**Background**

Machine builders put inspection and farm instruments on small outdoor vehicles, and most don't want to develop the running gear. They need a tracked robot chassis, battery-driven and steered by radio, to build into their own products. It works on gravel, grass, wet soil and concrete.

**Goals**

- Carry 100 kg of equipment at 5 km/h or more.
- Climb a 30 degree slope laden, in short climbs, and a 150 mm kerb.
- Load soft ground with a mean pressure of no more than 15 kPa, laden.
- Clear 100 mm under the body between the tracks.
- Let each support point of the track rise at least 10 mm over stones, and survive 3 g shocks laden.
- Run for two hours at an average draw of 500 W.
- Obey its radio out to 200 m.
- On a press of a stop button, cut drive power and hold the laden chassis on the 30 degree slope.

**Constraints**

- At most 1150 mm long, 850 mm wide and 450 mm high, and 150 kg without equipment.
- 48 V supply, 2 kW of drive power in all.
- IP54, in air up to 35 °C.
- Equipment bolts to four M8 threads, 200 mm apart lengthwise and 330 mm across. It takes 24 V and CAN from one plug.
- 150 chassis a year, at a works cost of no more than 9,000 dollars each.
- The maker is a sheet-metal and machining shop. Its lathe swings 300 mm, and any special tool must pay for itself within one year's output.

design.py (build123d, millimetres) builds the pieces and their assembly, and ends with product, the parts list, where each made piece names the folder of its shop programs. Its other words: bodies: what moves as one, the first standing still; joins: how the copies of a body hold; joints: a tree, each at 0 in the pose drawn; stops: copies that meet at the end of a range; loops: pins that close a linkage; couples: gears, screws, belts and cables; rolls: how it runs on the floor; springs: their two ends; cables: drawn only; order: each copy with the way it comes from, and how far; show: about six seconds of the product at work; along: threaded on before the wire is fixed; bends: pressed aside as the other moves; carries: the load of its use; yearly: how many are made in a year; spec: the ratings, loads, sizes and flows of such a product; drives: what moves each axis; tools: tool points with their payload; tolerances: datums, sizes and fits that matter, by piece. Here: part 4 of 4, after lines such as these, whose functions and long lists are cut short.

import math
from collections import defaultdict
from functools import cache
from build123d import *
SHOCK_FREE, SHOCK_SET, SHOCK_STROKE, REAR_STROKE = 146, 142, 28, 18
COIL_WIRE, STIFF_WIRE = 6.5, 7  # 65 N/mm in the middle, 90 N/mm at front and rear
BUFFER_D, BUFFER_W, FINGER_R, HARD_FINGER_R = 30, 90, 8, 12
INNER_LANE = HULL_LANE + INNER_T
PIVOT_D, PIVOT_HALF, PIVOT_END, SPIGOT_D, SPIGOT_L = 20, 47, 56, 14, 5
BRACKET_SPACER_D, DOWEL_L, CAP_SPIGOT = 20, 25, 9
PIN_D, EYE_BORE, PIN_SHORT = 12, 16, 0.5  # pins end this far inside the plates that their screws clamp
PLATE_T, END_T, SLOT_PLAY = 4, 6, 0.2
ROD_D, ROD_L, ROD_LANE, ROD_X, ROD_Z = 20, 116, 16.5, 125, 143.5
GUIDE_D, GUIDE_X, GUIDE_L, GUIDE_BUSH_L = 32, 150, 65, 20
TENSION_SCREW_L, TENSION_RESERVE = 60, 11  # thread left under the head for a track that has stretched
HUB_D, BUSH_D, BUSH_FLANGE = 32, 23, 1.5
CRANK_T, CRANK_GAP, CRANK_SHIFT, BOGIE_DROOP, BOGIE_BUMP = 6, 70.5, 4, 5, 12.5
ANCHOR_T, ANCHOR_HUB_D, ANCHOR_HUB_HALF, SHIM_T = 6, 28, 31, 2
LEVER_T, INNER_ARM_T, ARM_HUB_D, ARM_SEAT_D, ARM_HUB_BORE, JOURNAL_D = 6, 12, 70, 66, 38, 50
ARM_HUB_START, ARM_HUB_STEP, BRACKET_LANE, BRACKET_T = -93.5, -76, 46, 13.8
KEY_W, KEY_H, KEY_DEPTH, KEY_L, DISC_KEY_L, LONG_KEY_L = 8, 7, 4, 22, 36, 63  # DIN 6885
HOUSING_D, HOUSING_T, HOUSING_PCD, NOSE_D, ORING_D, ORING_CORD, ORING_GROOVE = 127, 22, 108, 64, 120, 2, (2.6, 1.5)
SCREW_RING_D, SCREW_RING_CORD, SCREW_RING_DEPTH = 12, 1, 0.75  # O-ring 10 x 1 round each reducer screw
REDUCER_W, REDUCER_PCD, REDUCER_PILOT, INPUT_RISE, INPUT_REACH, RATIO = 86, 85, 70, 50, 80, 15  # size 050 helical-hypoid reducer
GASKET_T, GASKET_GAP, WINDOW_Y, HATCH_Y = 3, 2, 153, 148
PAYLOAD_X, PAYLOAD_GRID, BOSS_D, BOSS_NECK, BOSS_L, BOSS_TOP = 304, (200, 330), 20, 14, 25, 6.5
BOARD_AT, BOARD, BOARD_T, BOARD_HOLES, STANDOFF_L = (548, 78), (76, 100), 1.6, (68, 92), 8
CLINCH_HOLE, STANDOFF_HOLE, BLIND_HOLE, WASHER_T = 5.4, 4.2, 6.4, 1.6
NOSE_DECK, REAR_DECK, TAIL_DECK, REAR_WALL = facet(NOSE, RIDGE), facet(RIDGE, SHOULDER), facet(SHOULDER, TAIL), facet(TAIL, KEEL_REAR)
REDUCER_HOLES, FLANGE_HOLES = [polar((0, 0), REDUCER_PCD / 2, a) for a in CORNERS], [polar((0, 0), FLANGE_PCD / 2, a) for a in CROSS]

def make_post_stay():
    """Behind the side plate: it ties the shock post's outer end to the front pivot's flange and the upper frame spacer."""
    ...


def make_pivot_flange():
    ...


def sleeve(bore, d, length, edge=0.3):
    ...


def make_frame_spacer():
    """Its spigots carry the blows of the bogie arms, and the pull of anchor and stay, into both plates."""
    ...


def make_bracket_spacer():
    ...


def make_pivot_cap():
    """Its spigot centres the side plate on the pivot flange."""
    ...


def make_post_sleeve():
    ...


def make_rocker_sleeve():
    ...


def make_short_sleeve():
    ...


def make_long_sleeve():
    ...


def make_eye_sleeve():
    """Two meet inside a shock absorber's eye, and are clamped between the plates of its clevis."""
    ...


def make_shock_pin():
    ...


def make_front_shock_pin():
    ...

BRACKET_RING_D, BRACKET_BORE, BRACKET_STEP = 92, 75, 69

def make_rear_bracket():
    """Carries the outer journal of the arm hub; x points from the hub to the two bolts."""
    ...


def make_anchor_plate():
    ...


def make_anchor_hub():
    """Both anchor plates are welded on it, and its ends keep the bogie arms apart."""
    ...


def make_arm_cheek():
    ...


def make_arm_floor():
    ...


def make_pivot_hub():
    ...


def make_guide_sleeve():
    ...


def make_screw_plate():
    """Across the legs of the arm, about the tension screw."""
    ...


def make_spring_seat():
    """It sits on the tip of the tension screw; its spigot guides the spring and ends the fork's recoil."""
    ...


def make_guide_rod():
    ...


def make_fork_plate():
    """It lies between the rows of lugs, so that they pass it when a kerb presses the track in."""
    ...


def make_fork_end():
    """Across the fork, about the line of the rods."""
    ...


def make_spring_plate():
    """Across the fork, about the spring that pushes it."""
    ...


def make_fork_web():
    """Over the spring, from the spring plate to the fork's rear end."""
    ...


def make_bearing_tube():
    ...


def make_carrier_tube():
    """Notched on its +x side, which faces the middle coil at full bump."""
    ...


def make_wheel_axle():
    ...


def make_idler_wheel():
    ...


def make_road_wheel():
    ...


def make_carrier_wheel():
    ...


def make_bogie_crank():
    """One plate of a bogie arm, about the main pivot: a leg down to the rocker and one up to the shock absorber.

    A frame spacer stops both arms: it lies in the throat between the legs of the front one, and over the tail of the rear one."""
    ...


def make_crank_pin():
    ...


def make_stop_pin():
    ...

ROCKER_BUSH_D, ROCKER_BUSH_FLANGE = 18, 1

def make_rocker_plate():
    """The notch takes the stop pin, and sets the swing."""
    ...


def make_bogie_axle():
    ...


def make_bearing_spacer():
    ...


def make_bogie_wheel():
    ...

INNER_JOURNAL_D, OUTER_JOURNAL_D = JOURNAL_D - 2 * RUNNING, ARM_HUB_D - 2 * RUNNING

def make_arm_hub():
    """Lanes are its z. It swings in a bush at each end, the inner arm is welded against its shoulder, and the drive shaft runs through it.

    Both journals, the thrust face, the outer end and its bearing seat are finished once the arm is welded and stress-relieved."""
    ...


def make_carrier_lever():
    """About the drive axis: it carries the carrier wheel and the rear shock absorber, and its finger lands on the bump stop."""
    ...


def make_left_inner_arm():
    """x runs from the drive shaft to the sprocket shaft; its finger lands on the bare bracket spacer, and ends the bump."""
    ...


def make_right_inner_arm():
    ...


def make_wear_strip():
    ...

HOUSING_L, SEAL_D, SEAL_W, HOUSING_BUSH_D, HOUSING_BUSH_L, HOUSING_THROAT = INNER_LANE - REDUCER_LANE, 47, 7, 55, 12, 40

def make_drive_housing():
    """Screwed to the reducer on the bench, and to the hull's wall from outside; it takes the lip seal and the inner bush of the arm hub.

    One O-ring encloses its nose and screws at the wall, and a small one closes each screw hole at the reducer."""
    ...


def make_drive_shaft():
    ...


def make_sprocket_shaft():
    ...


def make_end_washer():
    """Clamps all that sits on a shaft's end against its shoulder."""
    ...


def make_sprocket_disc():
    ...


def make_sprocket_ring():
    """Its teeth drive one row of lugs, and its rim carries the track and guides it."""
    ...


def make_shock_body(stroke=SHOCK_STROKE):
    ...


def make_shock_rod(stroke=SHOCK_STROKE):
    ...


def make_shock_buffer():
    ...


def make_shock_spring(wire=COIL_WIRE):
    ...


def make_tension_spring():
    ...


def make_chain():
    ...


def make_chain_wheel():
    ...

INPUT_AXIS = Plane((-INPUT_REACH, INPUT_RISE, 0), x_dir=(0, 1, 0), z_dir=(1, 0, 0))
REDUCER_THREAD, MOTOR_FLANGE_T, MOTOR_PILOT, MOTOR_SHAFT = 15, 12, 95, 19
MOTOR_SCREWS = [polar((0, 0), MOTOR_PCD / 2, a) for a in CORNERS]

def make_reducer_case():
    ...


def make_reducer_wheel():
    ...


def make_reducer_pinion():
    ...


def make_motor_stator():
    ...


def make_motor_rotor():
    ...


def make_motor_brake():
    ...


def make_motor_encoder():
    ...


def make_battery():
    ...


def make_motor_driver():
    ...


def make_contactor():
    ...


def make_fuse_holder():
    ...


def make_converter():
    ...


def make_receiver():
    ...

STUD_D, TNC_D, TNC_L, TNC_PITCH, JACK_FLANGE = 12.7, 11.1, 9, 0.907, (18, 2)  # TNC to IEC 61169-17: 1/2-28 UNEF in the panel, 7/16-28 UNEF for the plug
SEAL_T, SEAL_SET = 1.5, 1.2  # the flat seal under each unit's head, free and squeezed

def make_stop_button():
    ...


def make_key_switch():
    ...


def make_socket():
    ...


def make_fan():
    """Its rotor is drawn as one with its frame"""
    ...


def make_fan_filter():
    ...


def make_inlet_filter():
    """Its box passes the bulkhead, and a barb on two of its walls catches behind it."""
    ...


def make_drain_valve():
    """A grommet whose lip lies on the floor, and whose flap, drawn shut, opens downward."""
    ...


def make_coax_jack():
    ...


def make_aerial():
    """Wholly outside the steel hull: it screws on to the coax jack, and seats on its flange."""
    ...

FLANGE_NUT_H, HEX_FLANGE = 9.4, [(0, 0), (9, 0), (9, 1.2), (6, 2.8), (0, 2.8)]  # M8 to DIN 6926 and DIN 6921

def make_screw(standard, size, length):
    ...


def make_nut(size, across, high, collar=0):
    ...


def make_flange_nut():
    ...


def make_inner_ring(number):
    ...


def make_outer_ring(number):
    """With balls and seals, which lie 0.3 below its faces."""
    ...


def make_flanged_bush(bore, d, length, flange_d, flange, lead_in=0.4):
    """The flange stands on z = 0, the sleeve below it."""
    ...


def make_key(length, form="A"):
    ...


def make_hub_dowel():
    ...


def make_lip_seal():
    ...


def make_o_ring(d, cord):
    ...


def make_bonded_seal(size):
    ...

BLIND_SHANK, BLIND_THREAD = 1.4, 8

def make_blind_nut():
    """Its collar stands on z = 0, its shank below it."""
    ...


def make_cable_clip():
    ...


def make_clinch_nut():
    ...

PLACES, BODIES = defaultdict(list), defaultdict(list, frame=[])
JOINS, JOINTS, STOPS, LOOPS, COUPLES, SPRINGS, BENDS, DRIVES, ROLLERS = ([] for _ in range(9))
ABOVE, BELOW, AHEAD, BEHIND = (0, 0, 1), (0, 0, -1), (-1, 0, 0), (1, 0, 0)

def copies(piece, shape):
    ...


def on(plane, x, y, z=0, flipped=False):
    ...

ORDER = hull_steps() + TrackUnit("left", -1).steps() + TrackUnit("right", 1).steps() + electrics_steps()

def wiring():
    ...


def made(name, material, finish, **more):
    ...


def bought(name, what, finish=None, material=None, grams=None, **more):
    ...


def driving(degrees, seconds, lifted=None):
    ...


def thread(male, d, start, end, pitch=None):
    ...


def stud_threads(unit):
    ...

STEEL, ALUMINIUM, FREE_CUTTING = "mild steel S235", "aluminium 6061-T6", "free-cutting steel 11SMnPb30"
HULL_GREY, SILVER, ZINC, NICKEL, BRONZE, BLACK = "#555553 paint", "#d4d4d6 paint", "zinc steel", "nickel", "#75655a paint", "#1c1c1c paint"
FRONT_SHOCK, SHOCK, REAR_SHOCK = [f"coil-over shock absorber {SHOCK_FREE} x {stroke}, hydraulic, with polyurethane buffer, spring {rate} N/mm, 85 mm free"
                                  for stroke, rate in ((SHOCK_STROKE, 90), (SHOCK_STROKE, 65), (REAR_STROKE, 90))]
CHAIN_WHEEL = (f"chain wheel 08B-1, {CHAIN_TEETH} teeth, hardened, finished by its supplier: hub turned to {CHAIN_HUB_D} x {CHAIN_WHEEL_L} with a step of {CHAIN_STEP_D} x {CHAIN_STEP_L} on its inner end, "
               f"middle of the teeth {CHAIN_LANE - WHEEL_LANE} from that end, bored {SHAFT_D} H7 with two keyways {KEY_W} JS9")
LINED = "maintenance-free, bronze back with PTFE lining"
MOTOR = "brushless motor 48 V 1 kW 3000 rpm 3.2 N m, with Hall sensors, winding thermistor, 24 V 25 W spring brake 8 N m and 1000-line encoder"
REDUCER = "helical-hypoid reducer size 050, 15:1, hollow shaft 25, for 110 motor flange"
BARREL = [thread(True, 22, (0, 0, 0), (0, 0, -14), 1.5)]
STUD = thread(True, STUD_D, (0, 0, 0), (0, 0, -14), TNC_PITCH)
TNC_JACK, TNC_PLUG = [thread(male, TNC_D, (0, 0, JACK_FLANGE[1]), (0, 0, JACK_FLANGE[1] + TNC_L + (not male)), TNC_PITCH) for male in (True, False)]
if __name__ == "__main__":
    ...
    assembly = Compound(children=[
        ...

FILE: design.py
        *copies("Crank pin", make_crank_pin()),  # Crank pin
        *copies("Stop pin", make_stop_pin()),  # Stop pin
        *copies("Shock pin", make_shock_pin()),  # Shock pin
        *copies("Front shock pin", make_front_shock_pin()),  # Front shock pin
        *copies("Bogie axle", make_bogie_axle()),  # Bogie axle
        *copies("Wheel axle", make_wheel_axle()),  # Wheel axle
        *copies("Pivot flange", make_pivot_flange()),  # Pivot flange
        *copies("Frame spacer", make_frame_spacer()),  # Frame spacer
        *copies("Bracket spacer", make_bracket_spacer()),  # Bracket spacer
        *copies("Post stay", make_post_stay()),  # Post stay
        *copies("Post sleeve", make_post_sleeve()),  # Post sleeve
        *copies("Rocker sleeve", make_rocker_sleeve()),  # Rocker sleeve
        *copies("Short sleeve", make_short_sleeve()),  # Short sleeve
        *copies("Long sleeve", make_long_sleeve()),  # Long sleeve
        *copies("Eye sleeve", make_eye_sleeve()),  # Eye sleeve
        *copies("Bearing spacer", make_bearing_spacer()),  # Bearing spacer
        *copies("End washer", make_end_washer()),  # End washer
        *copies("Pivot cap", make_pivot_cap()),  # Pivot cap
        *copies("Rear bracket", make_rear_bracket()),  # Rear bracket
        *copies("Sprocket disc", make_sprocket_disc()),  # Sprocket disc
        *copies("Sprocket ring", make_sprocket_ring()),  # Sprocket ring
        *copies("Drive housing", make_drive_housing()),  # Drive housing
        *copies("Spring seat", make_spring_seat()),  # Spring seat
        *copies("Anchor plate", make_anchor_plate()),  # Anchor plate
        *copies("Anchor hub", make_anchor_hub()),  # Anchor hub
        *copies("Arm cheek", make_arm_cheek()),  # Arm cheek
        *copies("Arm floor", make_arm_floor()),  # Arm floor
        *copies("Pivot hub", make_pivot_hub()),  # Pivot hub
        *copies("Guide sleeve", make_guide_sleeve()),  # Guide sleeve
        *copies("Screw plate", make_screw_plate()),  # Screw plate
        *copies("Fork plate", make_fork_plate()),  # Fork plate
        *copies("Fork end", make_fork_end()),  # Fork end
        *copies("Spring plate", make_spring_plate()),  # Spring plate
        *copies("Fork web", make_fork_web()),  # Fork web
        *copies("Bearing tube", make_bearing_tube()),  # Bearing tube
        *copies("Bogie crank", make_bogie_crank()),  # Bogie crank
        *copies("Rocker plate", make_rocker_plate()),  # Rocker plate
        *copies("Arm hub", make_arm_hub()),  # Arm hub
        *copies("Carrier lever", make_carrier_lever()),  # Carrier lever
        *copies("Carrier tube", make_carrier_tube()),  # Carrier tube
        *copies("Left inner arm", make_left_inner_arm()),  # Left inner arm
        *copies("Right inner arm", make_right_inner_arm()),  # Right inner arm
        *copies("Guide rod", make_guide_rod()),  # Guide rod
        *copies("Idler wheel", make_idler_wheel()),  # Idler wheel
        *copies("Road wheel", make_road_wheel()),  # Road wheel
        *copies("Carrier wheel", make_carrier_wheel()),  # Carrier wheel
        *copies("Bogie wheel", make_bogie_wheel()),  # Bogie wheel
        *copies("Drive shaft", make_drive_shaft()),  # Drive shaft
        *copies("Sprocket shaft", make_sprocket_shaft()),  # Sprocket shaft
        *copies("Front shock body", make_shock_body()),  # Front shock body
        *copies("Front shock rod", make_shock_rod()),  # Front shock rod
        *copies("Front shock spring", make_shock_spring(STIFF_WIRE)),  # Front shock spring
        *copies("Front shock buffer", make_shock_buffer()),  # Front shock buffer
        *copies("Shock body", make_shock_body()),  # Shock body
        *copies("Shock rod", make_shock_rod()),  # Shock rod
        *copies("Shock spring", make_shock_spring()),  # Shock spring
        *copies("Shock buffer", make_shock_buffer()),  # Shock buffer
        *copies("Rear shock body", make_shock_body(REAR_STROKE)),  # Rear shock body
        *copies("Rear shock rod", make_shock_rod(REAR_STROKE)),  # Rear shock rod
        *copies("Rear shock spring", make_shock_spring(STIFF_WIRE)),  # Rear shock spring
        *copies("Rear shock buffer", make_shock_buffer()),  # Rear shock buffer
        *copies("Tension spring", make_tension_spring()),  # Tension spring
        *copies("Bump stop", sleeve(BRACKET_SPACER_D - 0.5, BUFFER_D, BUFFER_W, 1)),  # Bump stop
        *copies("Chain", make_chain()),  # Chain
        *copies("Chain wheel", make_chain_wheel()),  # Chain wheel
        *copies("Wear strip", make_wear_strip()),  # Wear strip
        *copies("Reducer case", make_reducer_case()),  # Reducer case
        *copies("Reducer wheel", make_reducer_wheel()),  # Reducer wheel
        *copies("Reducer pinion", make_reducer_pinion()),  # Reducer pinion
        *copies("Motor stator", make_motor_stator()),  # Motor stator
        *copies("Motor rotor", make_motor_rotor()),  # Motor rotor
        *copies("Motor brake", make_motor_brake()),  # Motor brake
        *copies("Motor encoder", make_motor_encoder()),  # Motor encoder
        *copies("Battery", make_battery()),  # Battery
        *copies("Motor driver", make_motor_driver()),  # Motor driver
        *copies("Contactor", make_contactor()),  # Contactor
        *copies("Fuse holder", make_fuse_holder()),  # Fuse holder
        *copies("Converter", make_converter()),  # Converter
        *copies("Receiver", make_receiver()),  # Receiver
        *copies("Coax jack", make_coax_jack()),  # Coax jack
        *copies("Aerial", make_aerial()),  # Aerial
        *copies("Fan", make_fan()),  # Fan
        *copies("Fan filter", make_fan_filter()),  # Fan filter
        *copies("Inlet filter", make_inlet_filter()),  # Inlet filter
        *copies("Drain valve", make_drain_valve()),  # Drain valve
        *copies("Stop button", make_stop_button()),  # Stop button
        *copies("Key switch", make_key_switch()),  # Key switch
        *copies("Charge socket", make_socket()),  # Charge socket
        *copies("Payload socket", make_socket()),  # Payload socket
        *copies("Panel seal", sleeve(22, 28, SEAL_T, 0)),  # Panel seal
        *copies("Stud seal", sleeve(STUD_D, JACK_FLANGE[0], SEAL_T, 0)),  # Stud seal

        *copies("Panel nut", make_nut(22, 26, 4)),  # Panel nut
        *copies("Stud nut", make_nut(STUD_D, 16, 4)),  # Stud nut
        *copies("Bearing 6001 inner ring", make_inner_ring("6001")),  # Bearing 6001 inner ring
        *copies("Bearing 6001 outer ring", make_outer_ring("6001")),  # Bearing 6001 outer ring
        *copies("Bearing 6002 inner ring", make_inner_ring("6002")),  # Bearing 6002 inner ring
        *copies("Bearing 6002 outer ring", make_outer_ring("6002")),  # Bearing 6002 outer ring
        *copies("Bearing 6005 inner ring", make_inner_ring("6005")),  # Bearing 6005 inner ring
        *copies("Bearing 6005 outer ring", make_outer_ring("6005")),  # Bearing 6005 outer ring
        *copies("Front arm bush", make_flanged_bush(PIVOT_D, BUSH_D, 15, 30, BUSH_FLANGE)),  # Front arm bush
        *copies("Crank bush", make_flanged_bush(PIVOT_D, BUSH_D, CRANK_T - 0.5, 30, BUSH_FLANGE)),  # Crank bush
        *copies("Rocker bush", make_flanged_bush(EYE_BORE, ROCKER_BUSH_D, PLATE_T, 24, ROCKER_BUSH_FLANGE)),  # Rocker bush
        *copies("Bracket bush", make_flanged_bush(ARM_HUB_D, BRACKET_BORE, BRACKET_T, 83, 2)),  # Bracket bush
        *copies("Housing bush", sleeve(JOURNAL_D, HOUSING_BUSH_D, HOUSING_BUSH_L, 0.5)),  # Housing bush
        *copies("Guide bush", sleeve(ROD_D, BUSH_D, GUIDE_BUSH_L, 0.4)),  # Guide bush
        *copies("Lip seal", make_lip_seal()),  # Lip seal
        *copies("Housing O-ring", make_o_ring(ORING_D, ORING_CORD)),  # Housing O-ring
        *copies("Screw O-ring", make_o_ring(SCREW_RING_D - SCREW_RING_CORD, SCREW_RING_CORD)),  # Screw O-ring
        *copies("Key", make_key(KEY_L, "B")),  # Key
        *copies("Disc key", make_key(DISC_KEY_L)),  # Disc key
        *copies("Reducer key", make_key(LONG_KEY_L)),  # Reducer key
        *copies("Hub dowel", make_hub_dowel()),  # Hub dowel
        *copies("Bracket dowel", sleeve(8.5, PIN_D, DOWEL_L)),  # Bracket dowel
        *copies("Shim ring", sleeve(PIN_D + 0.1, 18, SHIM_T, 0)),  # Shim ring
        *copies("Distance ring", sleeve(5.3, 10, GASKET_GAP, 0)),  # Distance ring
        *copies("Spacer washer", sleeve(6.4, 18, WASHER_T, 0)),  # Spacer washer
        *copies("Plain washer", sleeve(8.4, 16, WASHER_T, 0)),  # Plain washer
        *copies("Bonded seal M10", make_bonded_seal(10)),  # Bonded seal M10
        *copies("Bonded seal M8", make_bonded_seal(8)),  # Bonded seal M8
        *copies("Bonded seal M5", make_bonded_seal(5)),  # Bonded seal M5
        *copies("Axle washer", sleeve(13, 24, 2.5, 0)),  # Axle washer
        *copies("Axle nut", make_nut(12, 18, 10.8, 3.6)),  # Axle nut
        *copies("Bracket nut", make_flange_nut()),  # Bracket nut
        *copies("Fan nut", make_nut(4, 7, 3.2, 1.8)),  # Fan nut
        *copies("Clinch nut", make_clinch_nut()),  # Clinch nut
        *copies("Blind nut", make_blind_nut()),  # Blind nut
        *copies("Cable clip", make_cable_clip()),  # Cable clip
        *copies("Standoff", sleeve(3, STANDOFF_HOLE, STANDOFF_L, 0)),  # Standoff
        *copies("Pin screw, thread lock", make_screw("ISO7380", 8, 16)),  # Pin screw, thread lock
        *copies("Pin bolt, thread lock", make_screw("ISO4017", 8, 16)),  # Pin bolt, thread lock
        *copies("Flanged screw, thread lock", make_screw("ISO7380-2", 8, 12)),  # Flanged screw, thread lock
        *copies("Stop bolt, thread lock", make_screw("ISO4017", 8, 12)),  # Stop bolt, thread lock
        *copies("End screw, thread lock", make_screw("ISO10642", 8, 20)),  # End screw, thread lock
        *copies("Case screw, thread lock", make_screw("ISO7380", 8, 20)),  # Case screw, thread lock
        *copies("Rail bolt, thread lock", make_screw("ISO4017", 6, 20)),  # Rail bolt, thread lock
        *copies("Housing screw, thread lock", make_screw("ISO7380", 6, 20)),  # Housing screw, thread lock
        *copies("Shaft screw, thread lock", make_screw("ISO4762", 10, 25)),  # Shaft screw, thread lock
        *copies("Frame screw, thread lock", make_screw("ISO4762", 8, 20)),  # Frame screw, thread lock
        *copies("Reducer screw, thread lock", make_screw("ISO4762", 8, 25)),  # Reducer screw, thread lock
        *copies("Tension screw, nylon patch", make_screw("ISO4017", 10, TENSION_SCREW_L)),  # Tension screw, nylon patch
        *copies("Flange screw, thread lock", make_screw("ISO4762", 8, 16)),  # Flange screw, thread lock
        *copies("Pivot screw, thread lock", make_screw("ISO7380", 8, 35)),  # Pivot screw, thread lock
        *copies("Side plate screw, thread lock", make_screw("ISO7380", 6, 12)),  # Side plate screw, thread lock
        *copies("Spacer bolt, thread lock", make_screw("ISO4017", 6, 12)),  # Spacer bolt, thread lock
        *copies("Bracket bolt, thread lock", make_screw("DIN6921", 8, 40)),  # Bracket bolt, thread lock
        *copies("Spigot bolt, thread lock", make_screw("DIN6921", 8, 12)),  # Spigot bolt, thread lock
        *copies("Hub screw, thread lock", make_screw("ISO4762", 5, 20)),  # Hub screw, thread lock
        *copies("Sprocket screw, thread lock", make_screw("ISO7380", 5, 12)),  # Sprocket screw, thread lock
        *copies("Motor screw, thread lock", make_screw("ISO4762", 8, 25)),  # Motor screw, thread lock
        *copies("Cover screw, thread lock", make_screw("ISO7380", 5, 12)),  # Cover screw, thread lock
        *copies("Low screw, thread lock", make_screw("low head", 5, 12)),  # Low screw, thread lock
        *copies("Sheet screw, thread lock", make_screw("ISO7380", 5, 10)),  # Sheet screw, thread lock
        *copies("Fan screw", make_screw("ISO4762", 4, 50)),  # Fan screw
        *copies("Unit screw, nylon patch", make_screw("ISO7380", 4, 10)),  # Unit screw, nylon patch
        *copies("Board screw, thread lock", make_screw("ISO7380", 3, 6)),  # Board screw, thread lock
    ])

product = {
    "name": "Tracked robot chassis",
    "yearly": 150,
    "pieces": {
        **made("Belly", STEEL, HULL_GREY),
        **bought("Track", "rubber track 150 x 60 x 38, aramid cord, two rows of drive lugs", "black rubber", "rubber", 6200),
        **made("Hull side", STEEL, HULL_GREY),
        **made("Deck", STEEL, HULL_GREY),
        **made("Bulkhead", STEEL, HULL_GREY),
        **made("Cross rail", STEEL, HULL_GREY),
        **made("Battery tray", STEEL, HULL_GREY),
        **made("Ledge", STEEL, HULL_GREY),
        **made("Payload boss", "stainless steel 304", HULL_GREY),
        **made("Intake cover", STEEL, HULL_GREY),
        **made("Nose cover", STEEL, HULL_GREY),
        **made("Lid", STEEL, HULL_GREY),
        **made("Rear panel", STEEL, HULL_GREY),
        **made("Inner plate", STEEL, HULL_GREY),
        **made("Nose gasket", "foam", "black foam"),
        **made("Lid gasket", "foam", "black foam"),
        **made("Panel gasket", "foam", "black foam"),
        **made("Chain gasket", "foam", "black foam"),
        **made("Battery pad", "foam", "black foam"),
        **made("Handle", "stainless steel 304", "chrome"),
        **made("Battery strap", STEEL, ZINC),
        **made("Equipment plate", "aluminium 5052-H32", "aluminium"),
        **made("Busbar", "copper", "tin"),
        **made("Control board", "FR4", "green plastic"),
        **made("Side plate", ALUMINIUM, SILVER),
        **made("Chain cover", ALUMINIUM, SILVER),
        **made("Left chain case", ALUMINIUM, SILVER),
        **made("Right chain case", ALUMINIUM, SILVER),
        **made("Chain rail", "wear steel 450 HB", "blackened steel"),
        **made("Pivot shaft", "steel C45", "chrome"),
        **made("Shock post", "steel C45", ZINC),
        **made("Crank pin", "steel C45", "chrome"),
        **made("Stop pin", "steel C45", ZINC),
        **made("Shock pin", "steel C45", ZINC),
        **made("Front shock pin", "steel C45", ZINC),
        **made("Bogie axle", "steel C45", ZINC),
        **made("Wheel axle", "steel C45", "blackened steel"),
        **made("Pivot flange", FREE_CUTTING, ZINC),
        **made("Frame spacer", FREE_CUTTING, ZINC),
        **made("Bracket spacer", FREE_CUTTING, ZINC),
        **made("Post stay", STEEL, ZINC),
        **made("Post sleeve", FREE_CUTTING, ZINC),
        **made("Rocker sleeve", FREE_CUTTING, ZINC),
        **made("Short sleeve", FREE_CUTTING, ZINC),
        **made("Long sleeve", FREE_CUTTING, ZINC),
        **made("Eye sleeve", "stainless steel 303", "stainless steel"),
        **made("Bearing spacer", FREE_CUTTING, ZINC),
        **made("End washer", "steel C45", ZINC),
        **made("Pivot cap", ALUMINIUM, "#77777a paint"),
        **made("Rear bracket", ALUMINIUM, BLACK),
        **made("Sprocket disc", ALUMINIUM, BLACK),
        **made("Sprocket ring", ALUMINIUM, BLACK),
        **made("Drive housing", ALUMINIUM, "aluminium"),
        **made("Spring seat", FREE_CUTTING, BLACK),
        **made("Anchor plate", STEEL, ZINC),
        **made("Anchor hub", STEEL, ZINC),
        **made("Arm cheek", STEEL, ZINC),
        **made("Arm floor", STEEL, ZINC),
        **made("Pivot hub", STEEL, ZINC),
        **made("Guide sleeve", STEEL, ZINC),
        **made("Screw plate", STEEL, ZINC),
        **made("Fork plate", STEEL, ZINC),
        **made("Fork end", STEEL, ZINC),
        **made("Spring plate", STEEL, ZINC),
        **made("Fork web", STEEL, ZINC),
        **made("Bearing tube", STEEL, ZINC),
        **made("Bogie crank", STEEL, ZINC),
        **made("Rocker plate", STEEL, ZINC),
        **made("Arm hub", STEEL, NICKEL),
        **made("Carrier lever", STEEL, NICKEL),
        **made("Carrier tube", STEEL, NICKEL),
        **made("Left inner arm", STEEL, NICKEL),
        **made("Right inner arm", STEEL, NICKEL),
        **made("Guide rod", "stainless steel 303", "chrome"),
        **made("Idler wheel", ALUMINIUM, BRONZE),
        **made("Road wheel", ALUMINIUM, BRONZE),
        **made("Carrier wheel", ALUMINIUM, BRONZE),
        **made("Bogie wheel", "acetal (POM)", "#2a2a2a plastic"),
        **made("Drive shaft", "alloy steel 42CrMo4", "blackened steel"),
        **made("Sprocket shaft", "alloy steel 42CrMo4", "blackened steel"),
        **bought("Front shock body", FRONT_SHOCK, BLACK, "aluminium", 170),
        **bought("Front shock rod", FRONT_SHOCK, BLACK, "steel", 130),
        **bought("Front shock spring", FRONT_SHOCK, BLACK, "spring steel", 240),
        **bought("Front shock buffer", FRONT_SHOCK, "black rubber", "rubber", 8),
        **bought("Shock body", SHOCK, BLACK, "aluminium", 170),
        **bought("Shock rod", SHOCK, BLACK, "steel", 130),
        **bought("Shock spring", SHOCK, BLACK, "spring steel", 210),
        **bought("Shock buffer", SHOCK, "black rubber", "rubber", 8),
        **bought("Rear shock body", REAR_SHOCK, BLACK, "aluminium", 170),
        **bought("Rear shock rod", REAR_SHOCK, BLACK, "steel", 130),
        **bought("Rear shock spring", REAR_SHOCK, BLACK, "spring steel", 240),
        **bought("Rear shock buffer", REAR_SHOCK, "black rubber", "rubber", 8),
        **bought("Tension spring", "die spring ISO 10243 40 x 64, medium load, ground ends, 140 N/mm, 64 mm free", BLACK, "spring steel", 190),
        **bought("Bump stop", "rubber buffer sleeve 19.5 x 30 x 90", "black rubber", "rubber"),
        **bought("Chain", "roller chain ISO 606 08B-1, 46 links, riveted endless", "steel", "steel", 400),
        **bought("Chain wheel", CHAIN_WHEEL, "blackened steel", "steel", 270),
        **bought("Wear strip", "self-adhesive polyurethane wear strip 17 x 3, cut to 130 long", "black plastic", "TPU"),
        **bought("Reducer case", REDUCER, "#5a7fa8 paint", "aluminium", 2000,
                 threads=[thread(False, 8, (*p, s * REDUCER_W / 2), (*p, s * (REDUCER_W / 2 - REDUCER_THREAD))) for p in REDUCER_HOLES for s in (-1, 1)]
                 + [thread(False, 8, INPUT_AXIS.from_local_coords((*p, 0)), INPUT_AXIS.from_local_coords((*p, MOTOR_FLANGE_T + 2))) for p in MOTOR_SCREWS]),
        **bought("Reducer wheel", REDUCER, "steel", "steel", 950),
        **bought("Reducer pinion", REDUCER, "steel", "steel", 850),
        **bought("Motor stator", MOTOR, BLACK, "aluminium", 3200),
        **bought("Motor rotor", MOTOR, "steel", "steel", 1200),
        **bought("Motor brake", MOTOR, "zinc steel", "steel", 1350),
        **bought("Motor encoder", MOTOR, "black plastic", "ABS", 80),
        **bought("Battery", "LiFePO4 battery 48 V 30 Ah with protection (BMS), thermistor, charging port and carrying handle", "#2456a6 plastic", "ABS", 13000),
        **bought("Motor driver", "dual brushless motor driver 48 V 2 x 50 A, CAN, Hall, encoder and motor temperature inputs", BLACK, "aluminium", 1300, threads=stud_threads("Motor driver")),
        **bought("Contactor", "DC contactor 48 V 150 A with precharge, coil 24 V 6 W", "black plastic", "PA6", 380, threads=stud_threads("Contactor")),
        **bought("Fuse holder", "fuse holder 58 V with 100 A main fuse and 5 A control fuse", "#8c1d18 plastic", "PA6", 90, threads=stud_threads("Fuse holder")),
        **bought("Converter", "DC-DC converter 48 V to 24 V 150 W", "aluminium", "aluminium", 150),
        **bought("Receiver", "radio receiver 2.4 GHz 5 V with failsafe, S.BUS", "black plastic", "ABS", 20),
        **bought("Coax jack", "TNC bulkhead jack 50 ohm, IP67, on the receiver's coax lead", NICKEL, "brass", 15, threads=[STUD, TNC_JACK]),
        **bought("Aerial", "outside puck antenna 2.4 GHz, TNC plug, IP67", "black plastic", "ASA", 25, threads=[TNC_PLUG]),
        **bought("Fan", "fan 80 x 80 x 38, 24 V 10 W, 170 m3/h in free air, IP55", "black plastic", "PBT-GF30", 180),
        **bought("Fan filter", "outlet louvre with filter mat for an 80 fan, IP54", "black plastic", "ASA", 35),
        **bought("Inlet filter", "snap-in inlet louvre with filter mat 109 x 109 for a 92 x 92 cut-out, IP54", "black plastic", "ASA", 60),
        **bought("Drain valve", "snap-in one-way drain valve for a 10 mm hole in 3 mm sheet, EPDM", "black rubber", "rubber EPDM"),
        **bought("Stop button", "emergency stop button 22 mm, low head, normally closed, 24 V 5 A, IP65", "#d01c14 plastic", "PA6", 50, threads=BARREL),
        **bought("Key switch", "key switch 22 mm, 60 V 5 A, IP65", "stainless steel", "stainless steel 304", 55, threads=BARREL),
        **bought("Charge socket", "charging socket 22 mm, 2 poles, 60 V 15 A, keyed, with cap, IP67", "black plastic", "PA6", 30, threads=BARREL),
        **bought("Payload socket", "payload socket 22 mm, 4 poles, 24 V and CAN, keyed, with cap, IP67", "black plastic", "PA6", 30, threads=BARREL),
        **bought("Panel seal", "flat seal 22 x 28 x 1.5 EPDM", "black rubber", "rubber EPDM"),
        **bought("Stud seal", "flat seal 12.7 x 18 x 1.5 EPDM", "black rubber", "rubber EPDM"),
        **bought("Panel nut", "panel nut M22 x 1.5", "chrome", "brass", threads=[thread(False, 22, (0, 0, 0), (0, 0, 4), 1.5)]),
        **bought("Stud nut", "panel nut 1/2-28 UNEF", NICKEL, "brass", threads=[thread(False, STUD_D, (0, 0, 0), (0, 0, 4), TNC_PITCH)]),
        # All ball bearings are the 2RS kind, with a rubber seal on each side
        **bought("Bearing 6001 inner ring", "BEARING 6001"),
        **bought("Bearing 6001 outer ring", "BEARING 6001"),
        **bought("Bearing 6002 inner ring", "BEARING 6002"),
        **bought("Bearing 6002 outer ring", "BEARING 6002"),
        **bought("Bearing 6005 inner ring", "BEARING 6005"),
        **bought("Bearing 6005 outer ring", "BEARING 6005"),
        # Bushes and lip seals come oversize for an H7 seat, and are drawn at their nominal size
        **bought("Front arm bush", f"flanged plain bush 20 x 23 x 16.5, {LINED}", "bronze", "phosphor bronze"),
        **bought("Crank bush", f"flanged plain bush 20 x 23, cut to 7 long, {LINED}", "bronze", "phosphor bronze"),
        **bought("Rocker bush", f"flanged plain bush 16 x 18, cut to 5 long, {LINED}", "bronze", "phosphor bronze"),
        **bought("Bracket bush", f"flanged plain bush 70 x 75, cut to 15.8 long, {LINED}", "bronze", "phosphor bronze"),
        **bought("Housing bush", f"plain bush 50 x 55, cut to 12 long, {LINED}", "bronze", "phosphor bronze"),
        **bought("Guide bush", f"plain bush 20 x 23 x 20, {LINED}", "bronze", "phosphor bronze"),
        **bought("Lip seal", "shaft seal DIN 3760 35 x 47 x 7 NBR", "black rubber", "rubber NBR"),
        **bought("Housing O-ring", "ORING 118x2"),
        **bought("Screw O-ring", "ORING 10x1"),
        **bought("Key", "parallel key DIN 6885 B 8 x 7 x 22", "steel", "steel C45"),
        **bought("Disc key", "parallel key DIN 6885 A 8 x 7 x 36", "steel", "steel C45"),
        **bought("Reducer key", "parallel key DIN 6885 A 8 x 7 x 63", "steel", "steel C45"),
        **bought("Hub dowel", "ISO2338 6x16"),
        **bought("Bracket dowel", "hollow dowel 12 m6 x 8.5 x 25", "steel", "steel C45"),
        **bought("Shim ring", "shim ring DIN 988 12 x 18 x 2", "steel", "steel"),
        **bought("Distance ring", "distance ring 5.3 x 10 x 2", "stainless steel", "stainless steel 304"),
        **bought("Spacer washer", "large washer DIN 9021 M6", "black paint", "steel"),
        **bought("Plain washer", "ISO7089 M8"),
        # The rubber lip of a bonded seal is drawn as part of its steel ring
        **bought("Bonded seal M10", "bonded seal 10.7 x 17 x 1.5, steel ring with NBR lip", ZINC, "steel"),
        **bought("Bonded seal M8", "bonded seal 8.7 x 14 x 1, steel ring with NBR lip", ZINC, "steel"),
        **bought("Bonded seal M5", "bonded seal 5.7 x 10 x 1, steel ring with NBR lip", ZINC, "steel"),
        **bought("Axle washer", "ISO7089 M12", ZINC),
        **bought("Axle nut", "ISO7040 M12", ZINC),
        **bought("Bracket nut", "hexagon flange lock nut DIN 6926 M8", ZINC, "steel", threads=[thread(False, 8, (0, 0, 0), (0, 0, FLANGE_NUT_H))]),
        **bought("Fan nut", "ISO10511 M4"),
        **bought("Clinch nut", "CLINCH M4"),
        **bought("Blind nut", "self-clinching blind nut M5, closed end", ZINC, "steel", threads=[thread(False, 5, (0, 0, -BLIND_SHANK), (0, 0, BLIND_THREAD - BLIND_SHANK))]),
        **bought("Cable clip", "cable tie on a self-adhesive mount 19 x 19", "black plastic", "PA6"),
        **bought("Standoff", "STANDOFF M3x8"),
        **bought("Pin screw, thread lock", "ISO7380 M8x16", ZINC),
        **bought("Pin bolt, thread lock", "ISO4017 M8x16"),
        **bought("Flanged screw, thread lock", "flanged button head screw ISO 7380-2 M8 x 12", ZINC, "steel", threads=[thread(True, 8, (0, 0, 0), (0, 0, -12))]),
        **bought("Stop bolt, thread lock", "ISO4017 M8x12"),
        **bought("End screw, thread lock", "ISO10642 M8x20", ZINC),
        **bought("Case screw, thread lock", "ISO7380 M8x20", ZINC),
        **bought("Rail bolt, thread lock", "ISO4017 M6x20"),
        **bought("Housing screw, thread lock", "ISO7380 M6x20", ZINC),
        **bought("Shaft screw, thread lock", "ISO4762 M10x25"),
        **bought("Frame screw, thread lock", "ISO4762 M8x20"),
        **bought("Reducer screw, thread lock", "ISO4762 M8x25"),
        **bought("Tension screw, nylon patch", "ISO4017 M10x60", "black paint"),
        **bought("Flange screw, thread lock", "ISO4762 M8x16", "black paint"),
        **bought("Pivot screw, thread lock", "ISO7380 M8x35", "black paint"),
        **bought("Side plate screw, thread lock", "ISO7380 M6x12", ZINC),
        **bought("Spacer bolt, thread lock", "ISO4017 M6x12", ZINC),
        **bought("Bracket bolt, thread lock", "hexagon flange bolt DIN 6921 M8 x 40", ZINC, "steel", threads=[thread(True, 8, (0, 0, -18), (0, 0, -40))]),
        **bought("Spigot bolt, thread lock", "hexagon flange bolt DIN 6921 M8 x 12", ZINC, "steel", threads=[thread(True, 8, (0, 0, 0), (0, 0, -12))]),
        **bought("Hub screw, thread lock", "ISO4762 M5x20"),
        **bought("Sprocket screw, thread lock", "ISO7380 M5x12", ZINC),
        **bought("Motor screw, thread lock", "ISO4762 M8x25"),
        **bought("Cover screw, thread lock", "ISO7380 M5x12", "stainless steel"),
        **bought("Low screw, thread lock", "ultra-low head socket screw M5 x 12", "stainless steel", "stainless steel 304", threads=[thread(True, 5, (0, 0, 0), (0, 0, -12))]),
        **bought("Sheet screw, thread lock", "ISO7380 M5x10", "stainless steel"),
        **bought("Fan screw", "ISO4762 M4x50", "stainless steel"),
        **bought("Unit screw, nylon patch", "ISO7380 M4x10", ZINC),
        **bought("Board screw, thread lock", "ISO7380 M3x6", ZINC),
    },
    "bodies": dict(BODIES),
    "joins": JOINS,
    "joints": JOINTS,
    "stops": STOPS,
    "loops": LOOPS,
    "couples": COUPLES,
    "springs": SPRINGS,
    "bends": BENDS,
    "drives": DRIVES,
    "rolls": {"along": list(AHEAD), "wheels": ROLLERS, "driven_by": "left sprocket"},
    "tools": [{"on": "Payload boss-1", "at": list(on(NOSE_DECK, PAYLOAD_X, 0, BOSS_TOP).position), "payload_kg": 100}],  # the payload is screwed to the four bosses
    "carries": [{"on": [f"Payload boss-{k}" for k in range(1, 5)], "newtons": 1000}, {"on": ["Lid-1"], "newtons": 1000}],
    # 48 V, 100 A peak: battery, 100 A fuse, busbar, contactor, busbar, motor driver, and back to the battery (16 mm2, bars 36 mm2); charged through the charge socket (2 x 2.5 mm2)
    # 48 V, 3 A: 5 A control fuse, key switch, converter, and back by the driver's minus stud (1 mm2)
    # 24 V, 5 A: converter to the control board (2 x 1 mm2), which makes 5 V, 0.5 A for the receiver and 3.3 V for its own logic
    # Each motor: one channel of the driver, 50 A peak (3 x 6 mm2); its Hall sensors, encoder and thermistor: the driver's feedback input (screened, 12 cores)
    # Each brake (24 V, 1.05 A) and the contactor's coil (24 V, 0.25 A): a low-side switch of the control board (2 x 0.5 mm2)
    # Each fan (24 V, 0.4 A): the converter's second output (2 x 0.75 mm2); both draw 110 m3/h in through the top of the nose and over battery and motors, which the rated 650 W warm by 18 K
    # Stop button: in series with the supply of all three coils, so that the contactor opens and the brakes close (2 x 0.5 mm2)
    # Driver: CAN from the control board; receiver: S.BUS and 5 V, and a coax to the jack that carries the aerial; payload socket: 24 V, 2 A and CAN
    # Plugs on the control board: supply JST VH 2, stop button Micro-Fit 2, coils JST XH 2, driver XH 3, payload XH 4, receiver JST PH 3
    "cables": wiring(),
    "order": ORDER,
    "show": [
        driving(540, 2),
        driving(630, 0.6, {"front arm": 4.5}),
        driving(720, 0.6, {"front bogie arm": 10, "front rocker": -10}),
        driving(810, 0.6, {"rear bogie arm": 10, "rear rocker": -10}),
        driving(900, 0.6, {"trailing arm": 2}),
        driving(360, 2),
    ],
    # The arm hub's inner journal lies within 0.05 of the outer one's axis
    "tolerances": {"Arm hub": {"features": [{"at": [OUTER_JOURNAL_D / 2, 0, BRACKET_LANE + BRACKET_T / 2], "size": "h8", "ra": 0.8},
                                            {"at": [INNER_JOURNAL_D / 2, 0, INNER_LANE - HOUSING_BUSH_L / 2], "size": "h8", "position": 0.1, "ra": 0.8}]},
                   "together": [["Arm hub", "Left chain case"], ["Arm hub", "Right chain case"]]},
    "spec": {"size": [1020, 750, 405], "grams": 130000, "volts": 48, "watts": 2000, "ip": 54, "use": "vehicle, outdoor", "mates": [["Payload boss-1", "M8"]]},
}
